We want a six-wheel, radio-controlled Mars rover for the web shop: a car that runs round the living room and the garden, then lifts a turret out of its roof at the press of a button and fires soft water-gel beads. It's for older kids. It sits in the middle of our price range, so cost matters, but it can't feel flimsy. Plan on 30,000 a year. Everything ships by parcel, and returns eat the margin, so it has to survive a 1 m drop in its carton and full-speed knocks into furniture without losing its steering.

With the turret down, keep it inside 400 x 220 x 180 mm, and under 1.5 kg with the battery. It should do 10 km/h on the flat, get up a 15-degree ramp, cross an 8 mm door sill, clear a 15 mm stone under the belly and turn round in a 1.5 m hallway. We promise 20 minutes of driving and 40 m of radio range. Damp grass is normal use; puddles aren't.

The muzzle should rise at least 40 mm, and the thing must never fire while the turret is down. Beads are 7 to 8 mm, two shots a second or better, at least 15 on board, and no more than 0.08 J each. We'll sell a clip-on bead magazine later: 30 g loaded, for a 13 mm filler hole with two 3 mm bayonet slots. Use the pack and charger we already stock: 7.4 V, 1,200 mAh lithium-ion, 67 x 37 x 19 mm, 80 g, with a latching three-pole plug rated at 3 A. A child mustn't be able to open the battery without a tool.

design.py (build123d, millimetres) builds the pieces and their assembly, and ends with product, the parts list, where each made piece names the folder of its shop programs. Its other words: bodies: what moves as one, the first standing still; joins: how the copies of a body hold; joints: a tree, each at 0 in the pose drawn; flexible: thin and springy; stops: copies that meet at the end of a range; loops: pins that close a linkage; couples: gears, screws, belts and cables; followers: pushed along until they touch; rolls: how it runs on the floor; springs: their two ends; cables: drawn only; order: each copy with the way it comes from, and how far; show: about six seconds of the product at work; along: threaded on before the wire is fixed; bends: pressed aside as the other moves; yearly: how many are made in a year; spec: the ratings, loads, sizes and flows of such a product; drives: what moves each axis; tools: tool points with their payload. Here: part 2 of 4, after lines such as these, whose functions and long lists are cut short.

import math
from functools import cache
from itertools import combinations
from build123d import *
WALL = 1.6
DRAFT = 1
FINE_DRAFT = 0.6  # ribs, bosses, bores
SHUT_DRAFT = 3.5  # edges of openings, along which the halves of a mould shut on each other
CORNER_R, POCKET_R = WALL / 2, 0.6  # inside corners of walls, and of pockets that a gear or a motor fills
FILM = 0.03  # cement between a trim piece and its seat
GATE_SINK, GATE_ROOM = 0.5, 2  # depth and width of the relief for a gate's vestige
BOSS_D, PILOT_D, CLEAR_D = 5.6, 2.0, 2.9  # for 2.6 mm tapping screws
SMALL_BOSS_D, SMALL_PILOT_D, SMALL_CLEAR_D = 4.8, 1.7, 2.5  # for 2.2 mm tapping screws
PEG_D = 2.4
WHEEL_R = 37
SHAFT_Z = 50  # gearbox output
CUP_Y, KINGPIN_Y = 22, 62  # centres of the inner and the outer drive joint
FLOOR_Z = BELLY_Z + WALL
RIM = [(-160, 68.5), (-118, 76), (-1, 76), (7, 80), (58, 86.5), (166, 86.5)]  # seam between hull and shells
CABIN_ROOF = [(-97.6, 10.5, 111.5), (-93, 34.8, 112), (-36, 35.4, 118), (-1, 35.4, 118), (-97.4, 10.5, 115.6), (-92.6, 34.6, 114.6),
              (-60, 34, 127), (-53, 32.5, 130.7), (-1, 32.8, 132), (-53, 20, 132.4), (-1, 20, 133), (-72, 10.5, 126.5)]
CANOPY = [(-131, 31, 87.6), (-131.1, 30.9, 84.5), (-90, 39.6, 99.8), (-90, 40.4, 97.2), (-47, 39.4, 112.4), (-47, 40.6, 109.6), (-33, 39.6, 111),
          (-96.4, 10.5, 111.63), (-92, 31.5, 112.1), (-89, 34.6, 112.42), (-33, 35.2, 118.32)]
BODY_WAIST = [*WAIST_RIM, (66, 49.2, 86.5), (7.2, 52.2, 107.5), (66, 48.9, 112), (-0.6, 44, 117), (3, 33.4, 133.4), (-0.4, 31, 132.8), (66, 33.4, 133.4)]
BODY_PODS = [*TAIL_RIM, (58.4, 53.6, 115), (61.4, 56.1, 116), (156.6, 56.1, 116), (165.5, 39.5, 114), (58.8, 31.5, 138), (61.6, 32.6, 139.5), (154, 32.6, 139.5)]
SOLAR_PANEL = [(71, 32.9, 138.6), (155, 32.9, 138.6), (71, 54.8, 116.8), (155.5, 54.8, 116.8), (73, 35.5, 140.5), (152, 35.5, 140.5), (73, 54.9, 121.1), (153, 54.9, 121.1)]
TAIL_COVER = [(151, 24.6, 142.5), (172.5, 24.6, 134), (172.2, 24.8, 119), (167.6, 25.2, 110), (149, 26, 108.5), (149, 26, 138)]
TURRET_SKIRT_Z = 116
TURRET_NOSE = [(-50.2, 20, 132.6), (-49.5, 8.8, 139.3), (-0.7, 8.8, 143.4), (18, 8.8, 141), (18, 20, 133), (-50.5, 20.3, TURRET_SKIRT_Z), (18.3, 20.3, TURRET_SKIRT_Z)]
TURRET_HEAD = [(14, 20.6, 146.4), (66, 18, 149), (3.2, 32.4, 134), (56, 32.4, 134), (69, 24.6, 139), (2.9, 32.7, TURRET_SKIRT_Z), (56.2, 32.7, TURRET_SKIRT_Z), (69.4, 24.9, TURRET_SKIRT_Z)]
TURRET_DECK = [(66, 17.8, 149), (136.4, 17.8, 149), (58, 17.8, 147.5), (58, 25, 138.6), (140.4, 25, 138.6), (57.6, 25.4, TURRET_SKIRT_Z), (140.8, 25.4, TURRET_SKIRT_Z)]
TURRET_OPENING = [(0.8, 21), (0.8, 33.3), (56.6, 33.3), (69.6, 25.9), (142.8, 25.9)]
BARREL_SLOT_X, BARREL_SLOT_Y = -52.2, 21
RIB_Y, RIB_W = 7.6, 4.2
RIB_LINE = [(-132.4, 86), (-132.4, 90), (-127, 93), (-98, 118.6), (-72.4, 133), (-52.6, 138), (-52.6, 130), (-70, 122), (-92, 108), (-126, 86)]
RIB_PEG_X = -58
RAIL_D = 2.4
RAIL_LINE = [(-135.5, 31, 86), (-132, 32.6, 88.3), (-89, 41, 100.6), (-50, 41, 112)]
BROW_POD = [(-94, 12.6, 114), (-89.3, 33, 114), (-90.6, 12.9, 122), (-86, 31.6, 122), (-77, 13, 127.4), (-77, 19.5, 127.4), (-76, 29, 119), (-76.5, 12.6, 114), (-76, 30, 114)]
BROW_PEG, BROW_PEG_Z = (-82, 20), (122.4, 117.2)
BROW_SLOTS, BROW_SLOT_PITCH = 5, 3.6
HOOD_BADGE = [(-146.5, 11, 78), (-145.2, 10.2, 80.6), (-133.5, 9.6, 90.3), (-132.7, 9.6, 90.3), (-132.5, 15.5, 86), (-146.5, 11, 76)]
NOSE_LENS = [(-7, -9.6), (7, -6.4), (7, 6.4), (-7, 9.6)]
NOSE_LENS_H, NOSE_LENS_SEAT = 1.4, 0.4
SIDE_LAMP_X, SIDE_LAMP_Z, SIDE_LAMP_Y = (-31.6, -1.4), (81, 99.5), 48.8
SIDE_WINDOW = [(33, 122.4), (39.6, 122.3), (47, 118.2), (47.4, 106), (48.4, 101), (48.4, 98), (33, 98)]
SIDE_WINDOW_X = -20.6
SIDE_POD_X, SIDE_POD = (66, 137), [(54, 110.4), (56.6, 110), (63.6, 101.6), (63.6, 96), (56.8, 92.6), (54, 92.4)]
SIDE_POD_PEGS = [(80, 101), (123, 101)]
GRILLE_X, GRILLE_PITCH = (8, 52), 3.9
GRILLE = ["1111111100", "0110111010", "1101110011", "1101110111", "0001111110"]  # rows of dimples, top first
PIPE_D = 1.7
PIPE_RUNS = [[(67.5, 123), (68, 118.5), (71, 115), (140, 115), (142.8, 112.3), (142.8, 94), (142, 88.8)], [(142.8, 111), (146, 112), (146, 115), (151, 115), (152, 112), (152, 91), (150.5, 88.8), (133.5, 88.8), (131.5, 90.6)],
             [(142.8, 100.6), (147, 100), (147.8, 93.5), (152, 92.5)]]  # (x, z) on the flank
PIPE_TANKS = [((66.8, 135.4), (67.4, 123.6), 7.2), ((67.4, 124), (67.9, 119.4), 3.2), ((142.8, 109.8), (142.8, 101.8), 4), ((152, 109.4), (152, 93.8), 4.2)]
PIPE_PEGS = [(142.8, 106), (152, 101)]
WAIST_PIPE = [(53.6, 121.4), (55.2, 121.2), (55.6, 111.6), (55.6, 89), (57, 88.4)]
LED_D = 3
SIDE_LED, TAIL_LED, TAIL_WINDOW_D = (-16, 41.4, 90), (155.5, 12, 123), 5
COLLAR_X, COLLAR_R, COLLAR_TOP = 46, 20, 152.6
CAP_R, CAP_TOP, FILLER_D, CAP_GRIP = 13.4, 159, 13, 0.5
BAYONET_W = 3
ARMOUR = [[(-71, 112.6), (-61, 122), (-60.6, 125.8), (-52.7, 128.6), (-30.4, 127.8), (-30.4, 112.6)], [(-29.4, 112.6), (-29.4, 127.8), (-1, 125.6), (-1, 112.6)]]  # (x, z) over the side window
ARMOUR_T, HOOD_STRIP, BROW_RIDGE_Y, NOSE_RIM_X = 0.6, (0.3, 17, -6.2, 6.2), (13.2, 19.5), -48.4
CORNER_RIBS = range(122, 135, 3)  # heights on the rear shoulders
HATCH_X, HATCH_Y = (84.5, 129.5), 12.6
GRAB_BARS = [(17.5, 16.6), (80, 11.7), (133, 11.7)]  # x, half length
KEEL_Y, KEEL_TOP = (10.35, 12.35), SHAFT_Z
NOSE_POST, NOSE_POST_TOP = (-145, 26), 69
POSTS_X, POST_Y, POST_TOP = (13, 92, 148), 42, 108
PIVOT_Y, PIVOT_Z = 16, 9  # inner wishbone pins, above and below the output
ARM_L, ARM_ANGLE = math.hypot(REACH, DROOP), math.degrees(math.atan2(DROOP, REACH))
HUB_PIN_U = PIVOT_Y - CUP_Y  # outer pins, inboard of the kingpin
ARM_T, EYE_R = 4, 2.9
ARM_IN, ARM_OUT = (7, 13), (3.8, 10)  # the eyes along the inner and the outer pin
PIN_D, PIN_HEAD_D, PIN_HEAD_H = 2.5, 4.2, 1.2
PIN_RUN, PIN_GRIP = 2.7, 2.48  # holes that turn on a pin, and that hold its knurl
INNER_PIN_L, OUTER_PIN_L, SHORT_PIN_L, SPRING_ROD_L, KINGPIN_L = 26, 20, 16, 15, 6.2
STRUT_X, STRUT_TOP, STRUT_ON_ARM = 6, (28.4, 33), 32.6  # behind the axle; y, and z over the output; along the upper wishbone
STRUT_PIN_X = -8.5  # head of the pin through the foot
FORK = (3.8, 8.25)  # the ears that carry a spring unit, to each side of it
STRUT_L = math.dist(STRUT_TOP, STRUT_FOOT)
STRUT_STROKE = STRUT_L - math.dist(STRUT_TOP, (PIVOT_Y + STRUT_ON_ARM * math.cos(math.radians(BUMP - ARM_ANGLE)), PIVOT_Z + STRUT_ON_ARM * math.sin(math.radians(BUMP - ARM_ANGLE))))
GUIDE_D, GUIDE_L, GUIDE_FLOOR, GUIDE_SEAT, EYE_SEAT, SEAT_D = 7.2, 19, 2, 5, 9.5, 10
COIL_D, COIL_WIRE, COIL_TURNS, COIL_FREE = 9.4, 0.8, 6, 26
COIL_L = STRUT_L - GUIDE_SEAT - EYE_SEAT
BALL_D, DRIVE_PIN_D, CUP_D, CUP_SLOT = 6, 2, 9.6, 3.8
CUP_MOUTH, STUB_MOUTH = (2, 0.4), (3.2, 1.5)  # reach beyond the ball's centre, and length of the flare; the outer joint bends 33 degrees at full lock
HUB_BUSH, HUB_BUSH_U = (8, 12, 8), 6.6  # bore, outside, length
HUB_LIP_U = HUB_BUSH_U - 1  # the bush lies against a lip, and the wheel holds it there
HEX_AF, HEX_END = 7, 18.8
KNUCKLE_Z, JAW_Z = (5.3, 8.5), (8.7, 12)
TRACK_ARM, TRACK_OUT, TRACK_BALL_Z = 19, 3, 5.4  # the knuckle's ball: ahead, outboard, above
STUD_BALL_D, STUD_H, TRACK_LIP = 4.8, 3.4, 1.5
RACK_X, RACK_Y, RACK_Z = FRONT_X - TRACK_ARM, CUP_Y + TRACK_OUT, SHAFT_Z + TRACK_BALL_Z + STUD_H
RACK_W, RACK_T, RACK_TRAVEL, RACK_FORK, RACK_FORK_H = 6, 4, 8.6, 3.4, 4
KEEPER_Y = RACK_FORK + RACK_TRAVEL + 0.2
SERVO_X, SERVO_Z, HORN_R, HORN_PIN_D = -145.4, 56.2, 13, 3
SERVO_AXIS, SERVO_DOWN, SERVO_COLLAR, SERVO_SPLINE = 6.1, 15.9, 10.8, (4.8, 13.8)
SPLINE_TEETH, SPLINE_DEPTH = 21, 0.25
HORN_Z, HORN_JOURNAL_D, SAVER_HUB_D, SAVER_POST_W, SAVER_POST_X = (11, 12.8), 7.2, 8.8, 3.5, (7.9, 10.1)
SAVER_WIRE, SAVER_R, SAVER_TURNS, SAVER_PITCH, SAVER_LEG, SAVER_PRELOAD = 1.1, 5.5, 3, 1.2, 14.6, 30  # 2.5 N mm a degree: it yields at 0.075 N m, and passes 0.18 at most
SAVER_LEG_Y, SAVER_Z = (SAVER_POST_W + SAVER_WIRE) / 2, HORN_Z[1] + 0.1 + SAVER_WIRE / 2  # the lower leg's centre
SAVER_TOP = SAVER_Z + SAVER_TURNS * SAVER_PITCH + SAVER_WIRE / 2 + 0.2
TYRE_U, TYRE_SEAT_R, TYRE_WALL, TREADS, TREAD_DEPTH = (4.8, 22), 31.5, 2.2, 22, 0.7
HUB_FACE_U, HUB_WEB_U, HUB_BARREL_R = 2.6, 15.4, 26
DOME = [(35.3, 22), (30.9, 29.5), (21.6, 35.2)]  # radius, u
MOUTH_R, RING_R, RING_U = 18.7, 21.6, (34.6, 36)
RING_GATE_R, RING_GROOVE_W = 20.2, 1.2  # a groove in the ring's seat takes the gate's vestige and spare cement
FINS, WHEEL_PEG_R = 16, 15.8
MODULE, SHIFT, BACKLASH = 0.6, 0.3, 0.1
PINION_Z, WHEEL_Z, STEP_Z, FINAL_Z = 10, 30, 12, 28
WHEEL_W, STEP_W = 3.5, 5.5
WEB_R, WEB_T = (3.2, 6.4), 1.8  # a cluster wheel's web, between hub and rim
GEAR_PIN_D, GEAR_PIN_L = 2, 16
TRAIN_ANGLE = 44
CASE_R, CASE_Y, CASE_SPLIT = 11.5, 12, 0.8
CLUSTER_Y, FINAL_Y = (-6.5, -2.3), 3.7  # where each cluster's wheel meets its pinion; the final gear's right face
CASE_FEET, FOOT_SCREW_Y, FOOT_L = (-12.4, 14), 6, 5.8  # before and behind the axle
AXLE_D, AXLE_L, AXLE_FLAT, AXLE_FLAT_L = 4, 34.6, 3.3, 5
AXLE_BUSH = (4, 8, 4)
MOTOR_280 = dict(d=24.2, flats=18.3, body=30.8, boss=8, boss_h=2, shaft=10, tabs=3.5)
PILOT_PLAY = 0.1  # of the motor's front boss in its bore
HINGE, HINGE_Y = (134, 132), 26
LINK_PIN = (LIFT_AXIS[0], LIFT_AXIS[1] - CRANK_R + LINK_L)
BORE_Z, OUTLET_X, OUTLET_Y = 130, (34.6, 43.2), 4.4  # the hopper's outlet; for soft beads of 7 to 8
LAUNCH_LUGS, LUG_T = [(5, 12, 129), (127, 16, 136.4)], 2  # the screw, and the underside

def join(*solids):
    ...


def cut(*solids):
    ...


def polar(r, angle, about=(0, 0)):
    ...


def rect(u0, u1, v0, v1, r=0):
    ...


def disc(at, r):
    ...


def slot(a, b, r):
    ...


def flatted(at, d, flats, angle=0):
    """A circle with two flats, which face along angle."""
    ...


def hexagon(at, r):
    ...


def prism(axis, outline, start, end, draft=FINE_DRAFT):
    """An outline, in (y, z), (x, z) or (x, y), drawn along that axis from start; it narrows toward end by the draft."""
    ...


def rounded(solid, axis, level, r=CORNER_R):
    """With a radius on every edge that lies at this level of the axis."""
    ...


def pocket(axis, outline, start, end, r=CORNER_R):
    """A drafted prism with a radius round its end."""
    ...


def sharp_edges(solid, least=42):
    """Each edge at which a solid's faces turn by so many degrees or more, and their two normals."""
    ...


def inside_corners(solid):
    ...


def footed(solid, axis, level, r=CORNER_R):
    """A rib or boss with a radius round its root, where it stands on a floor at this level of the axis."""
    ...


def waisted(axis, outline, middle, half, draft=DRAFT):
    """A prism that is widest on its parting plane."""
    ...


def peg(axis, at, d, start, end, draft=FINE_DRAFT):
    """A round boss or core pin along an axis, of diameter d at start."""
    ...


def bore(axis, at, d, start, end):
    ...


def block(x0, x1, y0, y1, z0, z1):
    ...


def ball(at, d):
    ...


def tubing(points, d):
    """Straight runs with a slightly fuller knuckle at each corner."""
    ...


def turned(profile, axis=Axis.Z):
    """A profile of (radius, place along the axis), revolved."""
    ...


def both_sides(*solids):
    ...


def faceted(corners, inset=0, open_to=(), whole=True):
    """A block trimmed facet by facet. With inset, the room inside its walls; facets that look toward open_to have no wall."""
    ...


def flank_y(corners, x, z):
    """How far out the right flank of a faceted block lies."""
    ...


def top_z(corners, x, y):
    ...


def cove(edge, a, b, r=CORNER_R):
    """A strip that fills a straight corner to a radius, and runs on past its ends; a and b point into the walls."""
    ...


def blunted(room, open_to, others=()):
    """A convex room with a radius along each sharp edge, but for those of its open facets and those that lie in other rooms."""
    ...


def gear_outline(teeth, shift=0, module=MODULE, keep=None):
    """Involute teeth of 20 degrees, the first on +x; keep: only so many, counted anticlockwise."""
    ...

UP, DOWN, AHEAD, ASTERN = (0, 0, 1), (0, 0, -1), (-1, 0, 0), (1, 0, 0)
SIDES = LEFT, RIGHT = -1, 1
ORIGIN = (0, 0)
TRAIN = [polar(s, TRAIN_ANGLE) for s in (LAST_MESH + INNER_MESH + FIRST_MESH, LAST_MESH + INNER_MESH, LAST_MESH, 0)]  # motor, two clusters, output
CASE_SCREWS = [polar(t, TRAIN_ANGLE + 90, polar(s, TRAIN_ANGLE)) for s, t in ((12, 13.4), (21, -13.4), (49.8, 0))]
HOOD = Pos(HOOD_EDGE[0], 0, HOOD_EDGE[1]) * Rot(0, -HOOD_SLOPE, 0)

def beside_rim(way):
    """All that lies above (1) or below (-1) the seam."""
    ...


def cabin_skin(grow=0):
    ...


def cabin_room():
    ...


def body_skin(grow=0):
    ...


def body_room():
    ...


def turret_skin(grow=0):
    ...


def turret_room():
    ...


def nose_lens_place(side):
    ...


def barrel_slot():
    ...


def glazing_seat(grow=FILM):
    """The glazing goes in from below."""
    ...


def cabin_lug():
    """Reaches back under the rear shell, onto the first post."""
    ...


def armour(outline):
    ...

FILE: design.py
def make_cabin_shell():
    with BuildPart() as inside:
        join(*both_sides(peg("z", NOSE_POST, BOSS_D + 0.3, 84, NOSE_POST_TOP)))
        join(*both_sides(prism("z", rect(RACK_X - 2.6, RACK_X + 2.4, KEEPER_Y, KEEPER_Y + 1.8), 90, RACK_Z + RACK_T + 0.15)))  # keep the rack in its channel
        join(*both_sides(prism("z", rect(-2.9, 1, 35, 46), 126, POST_TOP + WALL) & prism("x", [(36.85, POST_TOP), (47, POST_TOP), (47, 126), (35.7, 126)], -3, 1, 0)))  # carry the lugs
    with BuildPart() as cabin:
        add(cabin_skin())
        join(faceted(HOOD_BADGE), HOOD * prism("z", rect(*HOOD_STRIP), -0.1, 0.4, 40), HOOD * peg("z", (5, 0), 8, 0, 1.1, 35))
        join(*both_sides(*(armour(outline) for outline in ARMOUR)))
        join(peg("z", (-155.8, 0), 4.7, 73, 81, 1), ball((-155.8, 0, 81), 4.46))  # the sensor knob on the nose has no neck
        join(Pos(-139.4, 0, top_z(HOOD_BADGE, -139.4, 0)) * Rot(0, -40, 0) * peg("z", ORIGIN, 11.4, -0.2, 0.5, 45))
        rivets = [(1.8, y) for y in (-34, -24, -15, -7.5, 7.5, 15, 24, 34)] + [(u, s * (35.2 - u * 0.14)) for u in (9.5, 17, 24) for s in SIDES]
        join(*(HOOD * peg("z", at, 1.9, -0.1, 0.45, 40) for at in rivets))
        cut(*(nose_lens_place(s) * prism("z", NOSE_LENS, 0, 0.6, 0) for s in SIDES))
        cut(cabin_room() - inside.part)
        cut(glazing_seat(), barrel_slot())
        join(*both_sides(cabin_lug()), inside.part & beside_rim(-1))
        louvres = [(-33 + 5.2 * k, 32.1 - 0.7 * k, 130 - 0.5 * k) for k in range(6)]  # x, inner end on the roof, lower end on the flank
        skin = faceted(CABIN_ROOF) - Pos(0, -0.5, -0.5) * faceted(CABIN_ROOF)
        cut(*both_sides(*(Pos(0, 0.01, 0.01) * skin & block(x - 0.8, x + 0.8, y, 36, z, 135) for x, y, z in louvres)))
        cut(*both_sides(peg("z", NOSE_POST, PILOT_D, NOSE_POST_TOP, NOSE_POST_TOP + 7.4), bore("z", (POSTS_X[0], POST_Y), CLEAR_D, POST_TOP, POST_TOP + 4)))
        cut(*cabin_peg_holes(), *cabin_led_holes())
        lens = nose_lens_place(RIGHT).position
        cut(*both_sides(bore("z", (lens.X, lens.Y), GATE_ROOM, lens.Z - 2.4, lens.Z + 1)))  # room for the lenses' gates
    return cabin.part


def cabin_peg_holes():
    return both_sides(bore("z", BROW_PEG, PEG_D + 0.1, 116, 126), block(RIB_PEG_X - 2.1, RIB_PEG_X + 2.1, RIB_Y - RIB_W / 2 - 0.05, RIB_Y + RIB_W / 2 + 0.05, 129, 136))


def cabin_led_holes():
    return both_sides(bore("y", SIDE_LED[::2], LED_D + 0.1, 43, 48))


def make_glazing():
    with BuildPart() as glazing:
        add(faceted(CANOPY))
        cut(glazing_room())
    return glazing.part


def glazing_room(wall=1.5):
    return faceted(CANOPY, wall, [DOWN, ASTERN]) + (faceted(CANOPY, wall, [UP, DOWN, ASTERN]) & prism("z", rect(-88, 0, -50, 50), 80, 130, DRAFT))


def make_cockpit_rib():
    """Symmetric about y = 0; two stand side by side."""
    with BuildPart() as rib:
        join(waisted("y", RIB_LINE, 0, RIB_W / 2))
        cut(Pos(0, RIB_Y, 0) * cabin_skin(FILM), Pos(0, RIB_Y, 0) * faceted(CANOPY, -FILM))
        cut(block(-140, -131, -5, 5, 80, 86.5), block(CABIN_ROOF[0][0] - FILM, -90, -5, 5, 100, 112))
        join(waisted("y", rect(RIB_PEG_X - 2, RIB_PEG_X + 2, 130.5, 135), 0, RIB_W / 2))
    return rib.part.solids().sort_by(SortBy.VOLUME)[-1]


def make_sill_rail_right():
    with BuildPart() as rail:
        join(*tubing(RAIL_LINE, RAIL_D), ball(RAIL_LINE[0], 4))
        cut(cabin_skin(FILM), faceted(CANOPY, -FILM))
    return rail.part


def brow_room():
    return faceted(BROW_POD, 1.5, [DOWN], whole=False)


def make_brow_pod_right():
    with BuildPart() as pod:
        add(faceted(BROW_POD, whole=False))
        join(Pos(0.3, 0, 0.6) * faceted(BROW_POD, whole=False) & prism("z", rect(-92, -77.2, *BROW_RIDGE_Y), 121, 129, 2))
        cut(brow_room() - peg("z", BROW_PEG, 4, 128, 113, 2))
        for k in range(BROW_SLOTS):
            y = 15.4 + BROW_SLOT_PITCH * k
            x = BROW_POD[0][0] + 2.9 + (y - 12.6) * 0.24
            cut(prism("z", rect(x - 3, x + 0.2, y - 0.85, y + 0.85), 125, 118.2, 2))
        cut(cabin_skin(FILM))
        join(peg("z", BROW_PEG, PEG_D, *BROW_PEG_Z))
    return pod.part


def make_nose_lens():
    with BuildPart() as lens:
        join(prism("z", NOSE_LENS, FILM, NOSE_LENS_SEAT + 0.1, 0), prism("z", NOSE_LENS, NOSE_LENS_SEAT + 0.1, NOSE_LENS_SEAT + NOSE_LENS_H, 42))
    return lens.part


def make_side_lens_right():
    (x0, x1), (z0, z1) = SIDE_LAMP_X, SIDE_LAMP_Z
    with BuildPart() as lens:
        join(prism("y", rect(x0 - 0.4, x1, z0 - 0.4, z1 + 0.4), 44, SIDE_LAMP_Y, 4))
        join(prism("x", SIDE_WINDOW, SIDE_WINDOW_X - 1, x1, 0) & prism("y", rect(SIDE_WINDOW_X - 0.35, x1 + 0.1, 90, 130), 33, 50, 1.5))
        with BuildSketch(Plane.XZ.offset(-SIDE_LAMP_Y)):
            with Locations(((x0 + x1) / 2, (z0 + z1) / 2)):
                with GridLocations(9.4, 8.4, 3, 2):
                    RectangleRounded(7.8, 6.8, 0.8)
        extrude(amount=0.8, mode=Mode.SUBTRACT)
        cut(prism("y", rect(SIDE_WINDOW_X + 2, x1 - 2, 107.5, 116.5, 0.8), 48, 46.4, 0))
        cut(*(prism("y", rect(SIDE_WINDOW_X + 2, x1 - 2, z, z + 0.9), 48, y, 0) for z, y in ((118.7, 43.9), (120.6, 40.6))))  # vent slots
        cut(cabin_skin(FILM), bore("y", SIDE_LED[::2], LED_D + 0.6, 44, 46.8))
    return lens.part


# ---------------------------------------------------------------- rear body

def flank(x, z, lift=0):
    """A point on the right flank of the rear body."""
    return x, flank_y(BODY_PODS if x > RIM[4][0] else BODY_WAIST, x, z) + lift, z


def body_opening():
    return prism("z", TURRET_OPENING[1:] + [(x, -y) for x, y in TURRET_OPENING[:0:-1]], 100, 145, 0)


def body_mouth():
    """The front wall is open to the cabin, and to the barrel."""
    return [Pos(4, 0, 0) * (cabin_room() & block(-8, -1, -60, 60, 60, 140)), block(-2, 3, -BARREL_SLOT_Y, BARREL_SLOT_Y, 120, 140)]


def body_peg_holes():
    return both_sides(*(bore("y", at, PEG_D + 0.1, 53, 58) for at in (*SIDE_POD_PEGS, *PIPE_PEGS)))


def tail_windows():
    """The tail lamps stand on the turret well, and shine through these into their cover"""
    return both_sides(peg("z", TAIL_LED[:2], TAIL_WINDOW_D, TAIL_LED[2], 140))


def step_coves():
    """A radius in the step from waist to pods; it runs out over the waist pipe's foot and under the shoulder."""
    step, run_outs = inside_corners(body_skin()).sort_by(Axis.Z)[:2], both_sides(prism("x", [(46, 88), (56, 93), (56, 100), (46, 111)], 50, 66, 0))
    return [strip for edge, a, b in sharp_edges(body_skin()) if edge in step for run_out in run_outs if (strip := cove(edge, -a, -b) & run_out)]


def make_rear_shell():
    tops = [POST_TOP + WALL * (2 if x == POSTS_X[0] else 1) for x in POSTS_X]
    shoulder = [(GRILLE_X[0], 131.4), (GRILLE_X[1], 131.4), (GRILLE_X[1] + 1, 112.6), (GRILLE_X[0] + 3, 111)]
    grille = [flank(x, z, -0.3) for x, z in shoulder] + [flank(x + dx, z + dz, 1.2) for (x, z), dx, dz in zip(shoulder, (1, -1, -1, 1), (-0.5, -0.5, 1.3, 1.3))]
    with BuildPart() as inside:
        join(*both_sides(*(peg("z", (x, POST_Y), BOSS_D + 0.5, 136, top) for x, top in zip(POSTS_X, tops))))
    with BuildPart() as shell:
        add(body_skin())
        join(*step_coves())
        join(*both_sides(faceted(SOLAR_PANEL, whole=False), faceted(grille, whole=False), peg("y", (37, 96), 20, 50, 51.8, 30)))
        (x0, y0, z0), (x1, y1, z1) = BODY_PODS[6], BODY_PODS[-1]
        for z in CORNER_RIBS:
            x, y = (a + (b - a) * (z - z0) / (z1 - z0) for a, b in ((x0, x1), (y0, y1)))
            join(*both_sides(prism("y", rect(x - 0.6, x + 1.4, z - 0.8, z + 0.8), y - 4, y - 0.9, 2)))
        across, crown, along = (sum(values) / 4 for values in zip(*SOLAR_PANEL[4:]))
        face = faceted(SOLAR_PANEL, whole=False) - Pos(0, -0.7, 0) * faceted(SOLAR_PANEL, whole=False) - block(0, 200, 0, 37, 100, 150)
        cut(*both_sides(face & block(across - 0.5, across + 0.5, 30, 60, 121.4, 145), prism("x", [(crown - 0.45, along + 0.55), (crown - 0.1, along - 0.5), (crown + 0.75, along - 0.55), (crown + 0.75, along + 0.55)], 73.4, 152, 0)))  # lines between the four panels
        dimples = [(12 + GRILLE_PITCH * (k + 0.15 * row), 129 - 3.3 * row) for row, marks in enumerate(GRILLE) for k, mark in enumerate(marks) if mark == "1"]
        cut(*both_sides(*(peg("y", (x, z), 3, flank(x, z)[1] + 2.4, flank(x, z)[1] - 0.1, 22) for x, z in dimples)))
        cut(body_room() - inside.part)
        cut(body_opening(), *body_mouth())
        cut(*both_sides(*(peg("z", (x, POST_Y), PILOT_D, top, top + (6 if x == POSTS_X[0] else 17)) for x, top in zip(POSTS_X, tops))))
        cut(*body_peg_holes(), *tail_windows())
    return shell.part


def tail_room():
    ceiling = prism("y", [(148, 100), (180, 100), (180, 139.2), (148, 139.65)], -30, 30, 0)
    room = faceted(TAIL_COVER, 1.4) & block(152, 180, -30, 30, 100, 141) & ceiling
    return blunted(room, [AHEAD]) + (block(148, 154, -30, 30, 138, 141) & ceiling)


def make_tail_cover():
    with BuildPart() as cover:
        add(faceted(TAIL_COVER))
        cut(tail_room(), body_skin(FILM))
    return cover.part


def side_pod_room():
    return prism("y", rect(SIDE_POD_X[0] + 2.2, SIDE_POD_X[1] - 2.2, 94.6, 108), 53, 63, 2) & prism("x", [(53, 108.5), (56, 108.2), (61.8, 101), (61.8, 97), (56.4, 94.4), (53, 94.1)], *SIDE_POD_X, 0)


def make_side_pod():
    """Built for the right side; it is symmetric, and turned round for the left."""
    x0, x1 = SIDE_POD_X
    with BuildPart() as pod:
        join(prism("x", SIDE_POD, x0, x1, 0) & prism("y", rect(x0, x1, 80, 120), 54, 66, 4))
        cut(side_pod_room())
        join(*(peg("y", at, PEG_D + 0.1, 62.4, 54.6) for at in SIDE_POD_PEGS))
        third = (x1 - x0 - 2) / 3
        cut(*(block(x0 + 2.2 + k * third, x0 - 0.2 + (k + 1) * third, 63, 65, 98, 100.4) for k in range(3)))  # vents
        cut(body_skin(FILM).cut(*(bore("y", at, 4, 50, 60) for at in SIDE_POD_PEGS)))
    return pod.part


def make_pipework_right():
    """An ornament, solid like the waist pipe."""
    with BuildPart() as pipes:
        for run in PIPE_RUNS:
            join(*tubing([flank(x, z, 0.3) for x, z in run], PIPE_D))
        for top, bottom, d in PIPE_TANKS:
            a, b = Vector(flank(*top, 0.4)), Vector(flank(*bottom, 0.4))
            length, nose = (b - a).length, d / 4
            join(Plane(a, z_dir=b - a).location * turned([(0, -nose), (d / 2, -nose), (d / 2, length - 0.5), (d / 2 - 0.5, length), (0, length)]))  # flat tops
        cut(body_skin(FILM), faceted(SOLAR_PANEL, -FILM, whole=False))
        join(*(peg("y", at, PEG_D, 56.8, 54.6) for at in PIPE_PEGS))
    return pipes.part


def make_waist_pipe_right():
    with BuildPart() as pipe:
        join(*tubing([flank(x, z, 0.4) for x, z in WAIST_PIPE], PIPE_D))
        cut(body_skin(FILM))
    return pipe.part


def left_hand(right):
    with BuildPart() as left:
        add(right.mirror(Plane.XZ))
    return left.part


def make_sill_rail_left():
    return left_hand(make_sill_rail_right())


def make_brow_pod_left():
    return left_hand(make_brow_pod_right())


def make_side_lens_left():
    return left_hand(make_side_lens_right())


def make_pipework_left():
    return left_hand(make_pipework_right())


def make_waist_pipe_left():
    return left_hand(make_waist_pipe_right())


# ---------------------------------------------------------------- turret shell

def turret_notches():
    """For the barrel, for the driver that reaches the link's screw, and for the hinge. They widen toward the skirt"""
    def outline(u, z, half):
        foot, top = TURRET_SKIRT_Z - 1, z + 3.4
        wide = half + (top - foot) * math.tan(math.radians(SHUT_DRAFT))
        return [(u - half, top), (u - wide, foot), (u + wide, foot), (u + half, top)]

    muzzle = prism("x", [*outline(0, BORE_Z, 6), (3.4, BORE_Z + 6), (-3.4, BORE_Z + 6)], -52, -47, 0)
    return [muzzle, prism("y", outline(*LINK_PIN, 3.4), -34, -29, 0), prism("y", outline(*HINGE, 3.4), -27, 27, 0)]


def make_turret_shell():
    deck = TURRET_DECK[0][2]
    bosses = [((x, s * y), z + LUG_T - y * math.tan(math.radians(FINE_DRAFT))) for x, y, z in LAUNCH_LUGS for s in SIDES]
    with BuildPart() as shell:
        add(turret_skin())
        join(Pos(0.2, 0, 0) * faceted(TURRET_NOSE, -0.5) & prism("z", rect(-53, NOSE_RIM_X, -23, 23), TURRET_SKIRT_Z, 142))
        ridge = [(x, RIB_Y, top_z(TURRET_NOSE, x, RIB_Y)) for x in (-48.6, -0.7, 13)]
        join(*both_sides(*tubing(ridge, 1.8)))
        join(prism("z", rect(*HATCH_X, -HATCH_Y, HATCH_Y, 3), deck - 0.1, deck + 0.7, 20))
        clasps = [rect(x - 2.2, x + 2.2, s * 11.6 - 2.2, s * 11.6 + 2.2) for x in (93, 107, 121) for s in SIDES] + [rect(x - 2.6, x + 2.6, -1.2, 1.2) for x in (87.5, 126.5)]
        join(*(prism("z", outline, deck - 0.1, deck + 1.3, 15) for outline in clasps))
        for x, y in GRAB_BARS:
            z = min(top_z(TURRET_HEAD, x, 0), deck) if x < 60 else deck
            join(prism("z", rect(x - 1.7, x + 1.7, -y, y), z - 0.3, z + 1.3, 20), *(prism("z", slot((x - 1.2, s * y), (x + 1.2, s * y), 1.8), z - 0.4, z + 1.1, 20) for s in SIDES))
        cut(*(Pos(0, 0, -0.4) * (block(21.5, 33, y - 0.5, y + 0.5, 146, 150) - turret_skin()) for y in (-12, 0, 12)))
        cut(prism("z", rect(10.8, 12.3, -18, 18), 146, 143.4, 3))  # a groove across the brow
        cut(turret_room().cut(*(peg("z", at, SMALL_BOSS_D + 0.2, 149, seat) for at, seat in bosses)))
        cut(*turret_notches(), bore("z", (COLLAR_X, 0), FILLER_D + 3.1, 144, 151), *(peg("z", at, SMALL_PILOT_D, seat, seat + 6.2) for at, seat in bosses))
    return shell.part


def collar_neck(end):
    return peg("z", (COLLAR_X, 0), FILLER_D + 3.05, COLLAR_TOP - 1, end)


def collar_room():
    return prism("z", hexagon((COLLAR_X, 0), COLLAR_R - 1.5), 146, COLLAR_TOP - 1.6, 22) - collar_neck(145)


def bayonet_slots():
    """With the cap off, the lugs of the accessory magazine pass down these and turn under the neck."""
    return prism("z", rect(COLLAR_X - BAYONET_W / 2, COLLAR_X + BAYONET_W / 2, -FILLER_D / 2 - 2, FILLER_D / 2 + 2), 145, COLLAR_TOP)


def make_filler_collar():
    at = (COLLAR_X, 0)
    with BuildPart() as collar:
        join(prism("z", hexagon(at, COLLAR_R + 0.6), 146, COLLAR_TOP, 22))
        cut(collar_room(), turret_skin(FILM))
        join(collar_neck(146.4))  # it enters the shell
        cut(prism("z", hexagon(at, CAP_R + 0.6), COLLAR_TOP, COLLAR_TOP - 0.6, 10), bore("z", at, FILLER_D, 145, 155), peg("z", at, FILLER_D + 0.4, 145, COLLAR_TOP - 3.4, 3))
        cut(bayonet_slots())
    return collar.part


def make_filler_cap():
    at, foot = (COLLAR_X, 0), COLLAR_TOP - 0.6
    with BuildPart() as cap:
        join(prism("z", hexagon(at, CAP_R), foot, CAP_TOP, 13))
        chamfer(cap.faces().sort_by(Axis.Z)[-1].edges(), 0.5)
        cut(prism("z", hexagon(at, CAP_R - 1.8), foot, CAP_TOP - WALL, 13))
        r = (FILLER_D + CAP_GRIP) / 2
        join(bore("z", at, 2 * r, foot - 3.3, foot), Solid.make_cone(r, r + 0.11, CAP_TOP - 1 - foot, Plane((*at, foot))))  # a soft plug
        chamfer(cap.faces().sort_by(Axis.Z)[0].edges(), 0.4)
        cut(peg("z", at, FILLER_D - 2.6, foot - 3.3, CAP_TOP - WALL, 1))
    return cap.part


# ---------------------------------------------------------------- wheels: z runs outward from the kingpin

def make_tyre():
    (u0, u1), r = TYRE_U, WHEEL_R
    middle = (u0 + u1) / 2
    with BuildPart() as tyre:
        with BuildSketch(Plane.XZ) as section:
            with BuildLine():
                Polyline((r - 1.4, u0), (TYRE_SEAT_R, u0), (TYRE_SEAT_R, u0 + 2), (r - TYRE_WALL - 0.8, u0 + 2))
                ThreePointArc((r - TYRE_WALL - 0.8, u0 + 2), (r - TYRE_WALL, middle), (r - TYRE_WALL - 0.8, u1 - 2))
                Polyline((r - TYRE_WALL - 0.8, u1 - 2), (TYRE_SEAT_R, u1 - 2), (TYRE_SEAT_R, u1), (r - 1.4, u1))
                ThreePointArc((r - 1.4, u1), (r, middle), (r - 1.4, u0))
            make_face()
            chamfer([corner for corner in section.vertices() if corner.X < TYRE_SEAT_R + 0.1 and abs(corner.Y - middle) > middle - u0 - 0.1], 0.6)  # clears the radius of its seat
        revolve(axis=Axis.Z)
        step = 360 / TREADS
        grooves = [(0, 3.6, 6.4, 10), (step / 2, -2.6, 6.4, -16), (step * 0.52, 4.6, 6.4, 75), (step * 0.04, -4.4, 7, 112)]  # angle, across, length, slant
        for angle, across, length, slant in grooves:
            floor = r - TREAD_DEPTH - 1.4 * (across / (middle - u0)) ** 2
            groove = Rot(0, 0, angle) * Pos(floor, 0, middle + across) * Rot(0, -across * 2.2, 0) * Rot(slant, 0, 0) * block(0, 3, -length / 2, length / 2, -0.4, 0.4)
            with PolarLocations(0, TREADS):
                cut(groove)
    return tyre.part


def fin_slot(inner, outer, width):
    return [(inner, -0.55), (outer, -width / 2), (outer, width / 2), (inner, 0.55)]


def make_wheel_hub():
    face, web, seat, barrel = HUB_FACE_U, HUB_WEB_U, TYRE_SEAT_R + 0.04, HUB_BARREL_R
    boss, end, r = HUB_BUSH_U + HUB_BUSH[2] + 0.2, HEX_END + WALL, CORNER_R
    with BuildPart() as hub:
        join(turned([(0, boss), (5.6, boss), (5.7, web), (barrel - 0.2, web, r), (barrel, face), (31, face), (35, TYRE_U[0] - 1.2), (35.1, TYRE_U[0]), (seat, TYRE_U[0], r), (seat - 0.2, TYRE_U[1] - 0.2),
                     (seat - 1.6, TYRE_U[1] - 0.2), (seat - 1.85, face + WALL, r), (barrel + 1.6, face + WALL, r), (barrel + 1.4, web + WALL, r + WALL), (5.7, web + WALL, r), (5.6, end, r), (0, end)]))
        with PolarLocations(0, FINS):
            cut(prism("z", fin_slot(27.2, 33.6, 3.4), face - 1, face + 0.7, 0))
        with PolarLocations(0, 4):
            join(peg("z", polar(WHEEL_PEG_R, 180 / FINS), PEG_D, web + 1, web + 2 * WALL))
        cut(prism("z", hexagon(ORIGIN, (HEX_AF + 0.2) / math.sqrt(3)), boss, HEX_END), bore("z", ORIGIN, CLEAR_D, boss, end))
    return hub.part


def dome_room(wall=WALL):
    """Between the dome and the barrel."""
    (r0, u0), (r1, u1), (r2, u2) = DOME
    top = u2 - wall - 0.3
    with BuildPart() as room:
        with BuildSketch(Plane.XZ) as section:
            with BuildLine():
                ThreePointArc((r0 - wall, u0), (r1 - 0.75 * wall, u1 - 0.7 * wall), (r2 + 0.2, top))
                Polyline((r2 + 0.2, top), (MOUTH_R + wall + 0.2, top), (MOUTH_R + wall - 0.1, u0), (r0 - wall, u0))
            make_face()
            fillet(section.vertices().sort_by_distance((MOUTH_R, top))[0], CORNER_R)
        revolve(axis=Axis.Z)
    return room.part


def make_wheel_shell():
    floor, cap = HUB_WEB_U + WALL, HEX_END + WALL
    well, socket = [(MOUTH_R - 0.3, floor + WALL), (7.5, floor + WALL)], [(5.8, cap), (5.9, floor)]
    with BuildPart() as shell:
        with BuildSketch(Plane.XZ) as section:
            with BuildLine():
                arc = ThreePointArc(*DOME)
                Polyline(DOME[2], (RING_R, RING_U[0]), (MOUTH_R, RING_U[0]), *well, (7.3, cap + WALL), (0, cap + WALL), (0, cap),
                         *socket, (MOUTH_R + 1.38, floor), (MOUTH_R + 1.5, DOME[0][1]), DOME[0])
            make_face()
            fillet([section.vertices().sort_by_distance(corner)[0] for corner in (*well, *socket)], CORNER_R)
        revolve(axis=Axis.Z)
        cut(dome_room(), bore("z", ORIGIN, CLEAR_D, cap, cap + 2))
        with BuildSketch(Plane.XY.offset(RING_U[0])):
            Circle(RING_GATE_R + RING_GROOVE_W / 2)
            Circle(RING_GATE_R - RING_GROOVE_W / 2, mode=Mode.SUBTRACT)
        extrude(amount=-GATE_SINK, mode=Mode.SUBTRACT)
        cells = []
        for along, size, turns in ((0.22, 2.1, (-2.9, 2.9)), (0.42, 2.1, (0,)), (0.6, 1.8, (-3.4, 3.4)), (0.8, 1.7, (0,))):  # the honeycomb on each fin
            spot, tangent = arc @ along, arc % along
            plane = Plane((spot.X, 0, spot.Y), x_dir=(tangent.X, 0, tangent.Y), z_dir=(-tangent.Y, 0, tangent.X))
            cells += [Rot(0, 0, 180 / FINS + turn) * plane.location * prism("z", hexagon(ORIGIN, size + 0.2), -0.3, 0.25, 35) for turn in turns]
        with PolarLocations(0, FINS):
            cut(prism("z", fin_slot(24.6, 33.4, 4.6), 38, 22, 0), bore("z", polar(WHEEL_PEG_R, 180 / FINS), PEG_D + 0.15, floor, floor + 2),
                prism("z", rect(MOUTH_R - 1.4, MOUTH_R + 0.55, -0.75, 0.75), RING_U[0], floor + WALL), *cells)
    return shell.part


def make_rim_ring():
    with BuildPart() as ring:
        with BuildSketch(Plane.XY.offset(RING_U[0] + FILM)):
            Circle(RING_R - 0.15)
            Circle(MOUTH_R, mode=Mode.SUBTRACT)
        extrude(amount=RING_U[1] - RING_U[0] - FILM)
        chamfer(ring.edges().group_by(Axis.Z)[-1], 0.4)
    return ring.part


# ---------------------------------------------------------------- half shafts: z runs outward from the joint's centre

def cup_mouth(way, reach, flare):
    """The socket and its slot, open toward way."""
    r = BALL_D / 2 + 0.1
    socket = turned([(0, -way * 3.25), (r - 0.6, -way * 3.25), (r, -way * 1.6), (r + 0.05, way * (reach - flare)), (r + 0.05 + flare * math.tan(math.radians(34)), way * reach), (0, way * reach)])
    return socket, prism("z", rect(-6, 6, -DRIVE_PIN_D / 2 - 0.18, DRIVE_PIN_D / 2 + 0.18), way * reach, -way * CUP_SLOT)

def make_drive_cup():
    """Pressed on the shaft's flat; it shuts in the bush, and the half shaft keeps it on."""
    back, shaft_end = CASE_Y + 0.15 - CUP_Y, AXLE_L / 2 - CUP_Y
    with BuildPart() as cup:
        join(turned([(0, back), (3.6, back), (3.9, back + 0.3), (4, -5.4), (CUP_D / 2, -4.6), (CUP_D / 2 + 0.02, -CUP_SLOT), (CUP_D / 2 - 0.06, CUP_MOUTH[0]), (0, CUP_MOUTH[0])]))
        cut(*cup_mouth(1, *CUP_MOUTH))
        cut(bore("z", ORIGIN, AXLE_D - 0.06, back, shaft_end) - block(AXLE_FLAT - AXLE_D / 2 - 0.03, 3, -3, 3, shaft_end - AXLE_FLAT_L + 0.3, 0))
    return cup.part


def make_half_shaft():
    """Lies along y, its drive pins along x."""
    with BuildPart() as shaft:
        join(Rot(-90, 0, 0) * turned([(0, 0), (1.6, 0), (1.6, 7), (1.95, 10), (1.95, ARM_L - 10), (1.6, ARM_L - 7), (1.6, ARM_L), (0, ARM_L)]))
        with Locations((0, 0, 0), (0, ARM_L, 0)):
            Sphere(BALL_D / 2, rotation=(0, 0, 45))
            Cylinder(DRIVE_PIN_D / 2, CUP_D - 0.2, rotation=(0, 90, 0))
    return shaft.part


def make_stub_axle():
    journal, shoulder, end = HUB_BUSH[0] / 2 - 0.04, HUB_LIP_U - 0.15, HUB_BUSH_U + HUB_BUSH[2] + 0.2
    with BuildPart() as stub:
        join(turned([(0, -STUB_MOUTH[0]), (CUP_D / 2 - 0.06, -STUB_MOUTH[0]), (CUP_D / 2 + 0.02, CUP_SLOT), (CUP_D / 2, shoulder), (journal + 0.02, shoulder), (journal - 0.05, end), (0, end)]))
        join(prism("z", hexagon(ORIGIN, HEX_AF / math.sqrt(3)), end, HEX_END) & peg("z", ORIGIN, 2 * journal - 0.1, end, HEX_END))
        cut(*cup_mouth(-1, *STUB_MOUTH), peg("z", ORIGIN, PILOT_D + 0.05, HEX_END, HEX_END - 10))
    return stub.part


# ---------------------------------------------------------------- wishbones: y runs out from the inner pin

def wishbone(outline, openings):
    with BuildPart() as arm:
        join(waisted("z", outline, 0, ARM_T / 2))
        for y, (near, far) in ((0, ARM_IN), (ARM_L, ARM_OUT)):
            join(bore("x", (y, 0), 2 * EYE_R, near, far), bore("x", (y, 0), 2 * EYE_R, -near, -far))
        cut(*(prism("z", opening, -4, 4, 0) for opening in openings))
        cut(block(-ARM_OUT[0], ARM_OUT[0], ARM_L - 4, ARM_L + 4, -4, 4))
        cut(*(bore("x", (y, 0), PIN_RUN, -15, 15) for y in (0, ARM_L)))
    return arm.part


def make_lower_wishbone():
    right = [(ARM_IN[1], 0), (ARM_IN[1], 24), (ARM_OUT[1], 36), (ARM_OUT[1], ARM_L)]
    outline = right + [(-x, y) for x, y in right[::-1]]
    openings = [[(-ARM_IN[0], -4), (ARM_IN[0], -4), (ARM_IN[0], 5), (-ARM_IN[0], 5)], [(-9.6, 8.2), (9.6, 8.2), (9.6, 18.6), (-9.6, 18.6)], [(-9.6, 21.6), (9.6, 21.6), (6.6, 34.6), (-6.6, 34.6)]]
    with BuildPart() as arm:
        add(wishbone(outline, openings))
    return arm.part


def make_upper_wishbone():
    front, rear = STRUT_PIN_X, STRUT_PIN_X + OUTER_PIN_L
    outline = [(-ARM_IN[1], 0), (ARM_IN[1], 0), (ARM_IN[1], 18), (rear, 28), (rear, 37), (ARM_OUT[1], 39), (ARM_OUT[1], ARM_L), (-ARM_OUT[1], ARM_L), (-ARM_OUT[1], 39), (front, 36.5), (front, 29), (-ARM_IN[1], 18)]
    openings = [[(-ARM_IN[0], -4), (ARM_IN[0], -4), (ARM_IN[0], 4), (8.8, 7), (8.8, 14), (6, 17), (-6, 17), (-9.4, 14), (-9.4, 7), (-ARM_IN[0], 4)], [(-7, 20.6), (0.4, 20.6), (0.4, 27.5), (-4.6, 27.5)]]
    with BuildPart() as arm:
        add(wishbone(outline, openings))
        join(bore("x", (STRUT_ON_ARM, 0), 2 * EYE_R - 0.4, front, rear))
        cut(block(STRUT_X - 2, STRUT_X + 2, 23, STRUT_ON_ARM + 3.3, -4, 4), bore("x", (STRUT_ON_ARM, 0), PIN_GRIP, -15, 15))
    return arm.part


# ---------------------------------------------------------------- uprights: y runs outward from the kingpin

def hub_barrel():
    return bore("y", ORIGIN, HUB_BUSH[1] + 3.2, HUB_LIP_U, HUB_BUSH_U + HUB_BUSH[2])


def hub_bore(end=HUB_BUSH_U + HUB_BUSH[2]):
    return bore("y", ORIGIN, HUB_BUSH[1] - 0.06, HUB_BUSH_U, end) + bore("y", ORIGIN, HUB_BUSH[0] + 0.4, HUB_LIP_U, HUB_BUSH_U)


def pin_lugs():
    return [waisted("x", disc((HUB_PIN_U, z), EYE_R), 0, ARM_OUT[0] - 0.15) for z in (-PIVOT_Z, PIVOT_Z)]


def make_upright():
    with BuildPart() as upright:
        join(hub_barrel(), *pin_lugs())
        for s in SIDES:
            join(waisted("x", [(HUB_PIN_U, s * 6.4), (-2, s * 5.5), (HUB_BUSH_U + 4, s * 5.5), (HUB_BUSH_U + 4, s * 8), (2, s * 9.6), (HUB_PIN_U, s * 11.4)], 0, ARM_OUT[0] - 0.4))
        cut(hub_bore(), *(bore("x", (HUB_PIN_U, z), PIN_GRIP, -5, 5) for z in (-PIVOT_Z, PIVOT_Z)))
    return upright.part


def make_hub_carrier():
    """The C that holds a front knuckle; its back stands behind the half shaft."""
    low, high = JAW_Z
    with BuildPart() as carrier:
        join(*pin_lugs())
        for s in SIDES:
            join(waisted("x", rect(HUB_PIN_U, 3.1, *sorted((s * low, s * high))), 0, 3.3, FINE_DRAFT), prism("x", rect(-2.7, 1.2, *sorted((s * low, s * (high - 0.1)))), 0, 9.8))
        join(prism("x", rect(-2.62, 1.12, -high + 0.2, high - 0.2), 6.6, 9.8))
        cut(*(bore("x", (HUB_PIN_U, z), PIN_GRIP, -5, 5) for z in (-PIVOT_Z, PIVOT_Z)), bore("z", ORIGIN, PIN_GRIP, -13, 13))
    return carrier.part


def make_knuckle():
    low, high = KNUCKLE_Z
    tip = (-TRACK_ARM, TRACK_OUT)
    with BuildPart() as knuckle:
        join(hub_barrel())
        for s in SIDES:
            join(prism("z", slot(ORIGIN, (0, HUB_BUSH_U + 2.6), 2.8), s * low, s * high, DRAFT))
        thick = TRACK_BALL_Z - STUD_H
        join(waisted("z", slot(tip, (-7.4, HUB_BUSH_U + 3), 2.7), 0, thick))
        cut(hub_bore(), bore("z", tip, SMALL_PILOT_D - 0.1, -3, 3), bore("z", ORIGIN, PIN_RUN, -9, 9))
    return knuckle.part


# ---------------------------------------------------------------- spring units: z runs from each pivot toward the other

def make_spring_guide():
    r, head = GUIDE_D / 2, PIN_HEAD_D / 2 + 0.12
    with BuildPart() as guide:
        join(turned([(head + 0.22, -3), (r - 0.1, -3), (r, GUIDE_SEAT - 1.5), (SEAT_D / 2, GUIDE_SEAT - 1.5), (SEAT_D / 2, GUIDE_SEAT), (r + 0.1, GUIDE_SEAT), (r - 0.1, GUIDE_L),
                     (PIN_RUN / 2, GUIDE_L), (PIN_RUN / 2, GUIDE_L - GUIDE_FLOOR), (head, GUIDE_L - GUIDE_FLOOR)]))
        cut(bore("x", ORIGIN, PIN_RUN, -5, 5))
    return guide.part


def make_spring_eye():
    top = STRUT_L - GUIDE_L - STRUT_STROKE
    with BuildPart() as eye:
        join(waisted("x", slot(ORIGIN, (0, 5), EYE_R - 0.1), 0, 1.8))
        join(turned([(0, 6.2), (2.9, 6.2), (3.2, EYE_SEAT - 1.4), (SEAT_D / 2, EYE_SEAT - 1.2), (SEAT_D / 2, EYE_SEAT), (3.7, EYE_SEAT), (3.5, top), (0, top)]))
        cut(bore("x", ORIGIN, PIN_RUN, -3, 3), bore("z", ORIGIN, PIN_GRIP, STRUT_L - GUIDE_L + GUIDE_FLOOR - SPRING_ROD_L, top))
    return eye.part


def coil(outer, wire, length):
    with BuildPart() as spring:
        with BuildSketch():
            Circle(outer / 2)
            Circle(outer / 2 - wire, mode=Mode.SUBTRACT)
        extrude(amount=length)
    return spring.part


def make_suspension_spring():
    # Coil springs are drawn as tubes of their fitted length
    return coil(COIL_D, COIL_WIRE, COIL_L)


def pin_profile(length):
    """A cold-headed pin; the head bears on z = 0 and the shank points to -z."""
    # A straight knurl stands proud of the shank where it is pressed in, and is drawn plain
    r, head = PIN_D / 2, PIN_HEAD_D / 2
    return [(0, -length), (r - 0.35, -length), (r, -length + 0.6), (r, 0), (head, 0), (head, PIN_HEAD_H - 0.3), (head - 0.3, PIN_HEAD_H), (0, PIN_HEAD_H)]


def headed_pin(length):
    with BuildPart() as pin:
        with BuildSketch(Plane.XZ):
            Polygon(*pin_profile(length), align=None)
        revolve(axis=Axis.Z)
    return pin.part


def make_inner_pin():
    return headed_pin(INNER_PIN_L)


def make_outer_pin():
    return headed_pin(OUTER_PIN_L)


def make_short_pin():
    return headed_pin(SHORT_PIN_L)


def make_spring_rod():
    return headed_pin(SPRING_ROD_L)


def make_kingpin():
    return headed_pin(KINGPIN_L)


# ---------------------------------------------------------------- steering

def make_steering_rack():
    with BuildPart() as rack:
        join(prism("z", slot((0, -RACK_Y), (0, RACK_Y), RACK_W / 2), 0, RACK_T))
        join(prism("z", rect(-RACK_W / 2 + 0.05, RACK_W / 2 - 0.05, -RACK_FORK - 0.05, RACK_FORK + 0.05), 0, RACK_T + RACK_FORK_H))
        cut(prism("z", rect(-5, 5, -HORN_PIN_D / 2 - 0.15, HORN_PIN_D / 2 + 0.15), RACK_T + RACK_FORK_H, RACK_T + 0.6))
        cut(*(bore("z", (0, s * RACK_Y), SMALL_PILOT_D - 0.1, 0, RACK_T) for s in SIDES))
    return rack.part


def servo_spline(grow=0):
    r = SERVO_SPLINE[0] / 2 + grow
    return [polar(r - SPLINE_DEPTH * (k % 2), 180 * k / SPLINE_TEETH) for k in range(2 * SPLINE_TEETH)]


def make_saver_hub():
    """The servo saver's driving half: a journal for the horn, a mandrel for the spring, and a post that hangs between its legs."""
    top = SERVO_SPLINE[1]
    with BuildPart() as hub:
        join(peg("z", ORIGIN, SAVER_HUB_D, SAVER_TOP, HORN_Z[1] + 0.1), bore("z", ORIGIN, HORN_JOURNAL_D, HORN_Z[0], HORN_Z[1] + 0.1))
        join(prism("z", rect(-1.5, SAVER_POST_X[1] + 0.2, -3.4, 3.4, 1.4), SAVER_TOP, SAVER_TOP + 2.4, DRAFT))
        join(prism("z", rect(*SAVER_POST_X, -SAVER_POST_W / 2, SAVER_POST_W / 2), SAVER_TOP, HORN_Z[1] + 0.2))
        cut(prism("z", servo_spline(0.02), SERVO_COLLAR, top, 0), bore("z", ORIGIN, 2.2, top, top + 2))  # takes the servo's 21-tooth spline
        cut(peg("z", ORIGIN, 4.8, SAVER_TOP + 2.4, top + 1.2))
    return hub.part


def make_servo_horn():
    """It turns on the saver's hub when a wheel is struck; one pin runs in the rack, the other stands between the spring's legs."""
    low, high = HORN_Z
    with BuildPart() as horn:
        with BuildSketch(Plane.XY.offset(low)):
            Circle(5.7)
            with Locations((HORN_R, 0)):
                Circle(2.6)
            Polygon((0, -5), (HORN_R, -2.5), (HORN_R, 2.5), (0, 5), align=None)
            Circle(HORN_JOURNAL_D / 2 + 0.08, mode=Mode.SUBTRACT)
        extrude(amount=high - low)
        join(peg("z", (HORN_R, 0), HORN_PIN_D + 0.1, low, RACK_Z + RACK_T + 0.9 - SERVO_Z), peg("z", (HORN_R, 0), SAVER_POST_W, high, SAVER_TOP))
    return horn.part


def make_saver_spring():
    """Its legs cross and pinch both posts, so that a blow from either side winds it up; free, it has less wrap than it has here."""
    # The coil is drawn as a plain ring
    rise, elbow = SAVER_TURNS * SAVER_PITCH, SAVER_R + SAVER_LEG_Y
    with BuildPart() as spring:
        add(Pos(0, 0, SAVER_Z - SAVER_WIRE / 2 - 0.02) * coil(2 * SAVER_R + SAVER_WIRE + 0.04, SAVER_WIRE + 0.04, rise + SAVER_WIRE + 0.04))
        for s, z in zip(SIDES, (SAVER_Z, SAVER_Z + rise)):
            with BuildLine() as leg:
                straight = Line((SAVER_LEG, s * SAVER_LEG_Y, z), (elbow, s * SAVER_LEG_Y, z))
                TangentArc(straight @ 1, (SAVER_R, 0, z), tangent=straight % 1)
            with BuildSketch(Plane(straight @ 0, z_dir=straight % 0)):
                Circle(SAVER_WIRE / 2)
            sweep(path=leg.line)
    return spring.part


def make_track_rod():
    with BuildPart() as track:
        join(bore("y", ORIGIN, 3.4, 3, ARM_L - 3))
        with Locations((0, 0, 0), (0, ARM_L, 0)):
            Cylinder(3.8, 2.4)
            Sphere(STUD_BALL_D / 2 + 0.05, mode=Mode.SUBTRACT)
        for y in (0, ARM_L):  # two lips above the ball and two below, so that the eye draws straight
            eye, band = bore("z", (0, y), STUD_BALL_D + 0.14, -2, 2), block(-3, 3, y - TRACK_LIP, y + TRACK_LIP, -2, 2)
            cut(eye & band & block(-3, 3, y - 3, y + 3, -2, 0), (eye - band) & block(-3, 3, y - 3, y + 3, 0, 2))
    return track.part


# ---------------------------------------------------------------- gears: z points to the car's left

def make_motor_pinion():
    with BuildPart() as pinion:
        extrude(gear_outline(PINION_Z, SHIFT), STEP_W)
        cut(bore("z", ORIGIN, GEAR_PIN_D - 0.04, 0, STEP_W))
    return pinion.part


def make_cluster_gear():
    with BuildPart() as gear:
        extrude(gear_outline(WHEEL_Z, -SHIFT), WHEEL_W)
        extrude(gear_outline(STEP_Z, SHIFT), -STEP_W)
        cut(turned([(WEB_R[0] - 0.2, WHEEL_W), (WEB_R[1] + 0.2, WHEEL_W), (WEB_R[1], WEB_T), (WEB_R[0], WEB_T)]), bore("z", ORIGIN, GEAR_PIN_D + 0.15, -STEP_W, WHEEL_W))
    return gear.part


def make_final_gear():
    with BuildPart() as gear:
        extrude(gear_outline(FINAL_Z, -SHIFT), STEP_W)
        cut(turned([(4.2, STEP_W), (6, STEP_W), (5.85, 2.6), (4.35, 2.6)]), bore("z", ORIGIN, AXLE_D - 0.08, 0, STEP_W))
    return gear.part


def make_axle_shaft():
    """Knurled in the middle for the final gear, with a flat at each end for the cups."""
    # The knurl is drawn plain
    with BuildPart() as shaft:
        Cylinder(AXLE_D / 2 - 0.01, AXLE_L)
        chamfer(shaft.edges().filter_by(GeomType.CIRCLE), 0.3)
        with Locations(*((AXLE_FLAT - AXLE_D / 2 + 1, 0, s * AXLE_L / 2) for s in SIDES)):
            Box(2, AXLE_D, 2 * AXLE_FLAT_L, mode=Mode.SUBTRACT)
    return shaft.part


# ---------------------------------------------------------------- axle gear case, about the output shaft

GEAR_PIN_Y = (-13.2, -9.5)  # left ends of the clusters' pins


def motor_outline(at, motor, angle, grow):
    outline = flatted(at, motor["d"] + 2 * grow, motor["flats"] + 2 * grow, angle)
    return outline.fillet_2d(grow + 0.7, outline.vertices())


def case_half(side):
    """What both halves share: wishbone lugs, spring tower, feet and screw bosses round the gear box."""
    split, top = CASE_SPLIT, (STRUT_TOP[0] * side, STRUT_TOP[1])
    tower = STRUT_X + GUIDE_D / 2
    with BuildPart() as half:
        join(prism("y", slot(TRAIN[3], TRAIN[1], CASE_R), split, side * CASE_Y))
        for z in (-PIVOT_Z, PIVOT_Z):
            join(prism("y", rect(-ARM_IN[0], ARM_IN[0], z - 3, z + 3), split, side * PIVOT_Y), bore("x", (side * PIVOT_Y, z), 5.6, 0.2 - ARM_IN[0], ARM_IN[0] - 0.2))
        join(*(pocket("y", rect(x - FOOT_L / 2, x + FOOT_L / 2, FLOOR_Z - SHAFT_Z - 0.06, z), split, side * (KEEL_Y[0] - 0.1)) for x, z in zip(CASE_FEET, (-2, 2))))
        join(prism("y", rect(tower + 1.6, tower + 4.4, 15, top[1]), split, top[0]) - prism("x", [(side * CASE_Y, 14), (side * 35, 14), (side * 35, top[1] - 2), (top[0], top[1] - 2)], 0, 20, 0))
        for way in SIDES:  # the tower is a fork, which holds its pin at both ends
            near, far = sorted(STRUT_X + way * u for u in FORK)
            join(prism("y", rect(near - 0.35, far + 0.35, top[1] - 3.1, top[1] + 3.1), split, top[0]), bore("x", top, 5.5, near, far))
        join(prism("y", rect(STRUT_X - 5, STRUT_X + 5, top[1] - 1.1, top[1] + 1.1), split, top[0] - side * 6), prism("y", slot((STRUT_X - 6, top[1] - 2), (tower - 1.4, 23), 0.9), split, side * (CASE_Y - 0.5)))
        join(*(peg("y", at, BOSS_D + 0.3, split, split + side * (8.6 if side == RIGHT else 3)) for at in CASE_SCREWS))
    return half.part


def case_core_pins(side, reach=0):
    """Holes across the pull: for the wishbone and spring pins along x, and for the foot screws."""
    top = (side * STRUT_TOP[0], STRUT_TOP[1])
    along = [bore("x", (side * PIVOT_Y, z), PIN_GRIP, -8 - reach, 7.2) for z in (-PIVOT_Z, PIVOT_Z)]
    along.append(bore("x", top, PIN_D + 0.1, STRUT_X - FORK[1] - 1 - reach, STRUT_X) + bore("x", top, PIN_GRIP, STRUT_X, STRUT_X + FORK[1] + 0.15))
    return along, [bore("z", (x, side * FOOT_SCREW_Y), PILOT_D, FLOOR_Z - SHAFT_Z - 1 - reach, FLOOR_Z - SHAFT_Z + 7.6) for x in CASE_FEET]


def motor_pilot(at, face, floor):
    """The motor's front boss sits in the mouth of this bore, and its pinion runs further in."""
    return peg("y", at, MOTOR_280["boss"] + PILOT_PLAY, face, floor)


def case_room(side):
    floor = side * (CASE_Y - WALL)
    face = CLUSTER_Y[1] - WHEEL_W - 0.2 if side == LEFT else CLUSTER_Y[1] + STEP_W + 0.2
    room = prism("y", slot(TRAIN[3], TRAIN[1], CASE_R - 1.45), CASE_SPLIT, floor)
    bosses = [peg("y", ORIGIN, AXLE_BUSH[1] + 3, floor, side * (CASE_Y - AXLE_BUSH[2] - 0.9)), peg("y", TRAIN[2], 4.8, floor, face)]
    if side == RIGHT:
        bosses += [prism("y", motor_outline(TRAIN[0], MOTOR_280, TRAIN_ANGLE, 1.95), floor, CASE_SPLIT), peg("y", TRAIN[1], 4.9, floor, CASE_SPLIT)]
    else:
        room += motor_pilot(TRAIN[0], CASE_SPLIT, floor)
    return rounded(room, "y", floor, POCKET_R).cut(*(footed(boss, "y", floor, POCKET_R) for boss in bosses))


def pin_socket(at, y, side, pressed=LEFT):
    """A gear's pin is pressed into one half, and a blind, tapered socket in the other shuts it in."""
    if side == pressed:
        return bore("y", at, GEAR_PIN_D - 0.03, y, y + GEAR_PIN_L)
    end = y + GEAR_PIN_L * (side == RIGHT)
    return peg("y", at, GEAR_PIN_D + 0.16, end - 7 * side, end)


def case_holes(side):
    along, feet = case_core_pins(side)
    sockets = [pin_socket(at, y, side) for at, y in zip(TRAIN[1:3], GEAR_PIN_Y)]
    seat, shoulder = AXLE_BUSH[1] / 2 - 0.03, CASE_Y - AXLE_BUSH[2]
    bush_seat = turned([(0, 0), (AXLE_D / 2 + 0.6, 0), (AXLE_D / 2 + 0.8, shoulder), (seat, shoulder), (seat, shoulder + 2.8), (seat + 0.5, CASE_Y + 0.5), (0, CASE_Y + 0.5)])
    return [*along, *feet, *sockets, Rot(-90 * side, 0, 0) * bush_seat]


def make_gear_case_left():
    with BuildPart() as case:
        add(case_half(LEFT))
        join(prism("y", motor_outline(TRAIN[0], MOTOR_280, TRAIN_ANGLE, 1.9), CASE_SPLIT, CASE_SPLIT - WALL), peg("y", TRAIN[1], 5.2, 1 - CASE_Y, GEAR_PIN_Y[0] - 1.3))
        join(footed(peg("y", TRAIN[0], MOTOR_280["boss"] + 2 * WALL, CASE_SPLIT, -CASE_Y), "y", CASE_SPLIT - WALL))
        join(prism("y", slot(TRAIN[0], polar(9.4, TRAIN_ANGLE, TRAIN[0]), 0.8), CASE_SPLIT, -8))
        cut(case_room(LEFT))
        cut(*case_holes(LEFT), *(peg("y", at, CLEAR_D + 0.1, -3, 1) for at in CASE_SCREWS))
        cut(*(peg("y", at, 5.5, -15, CASE_SPLIT - 3) for at in CASE_SCREWS))  # room for the screw heads
    return case.part
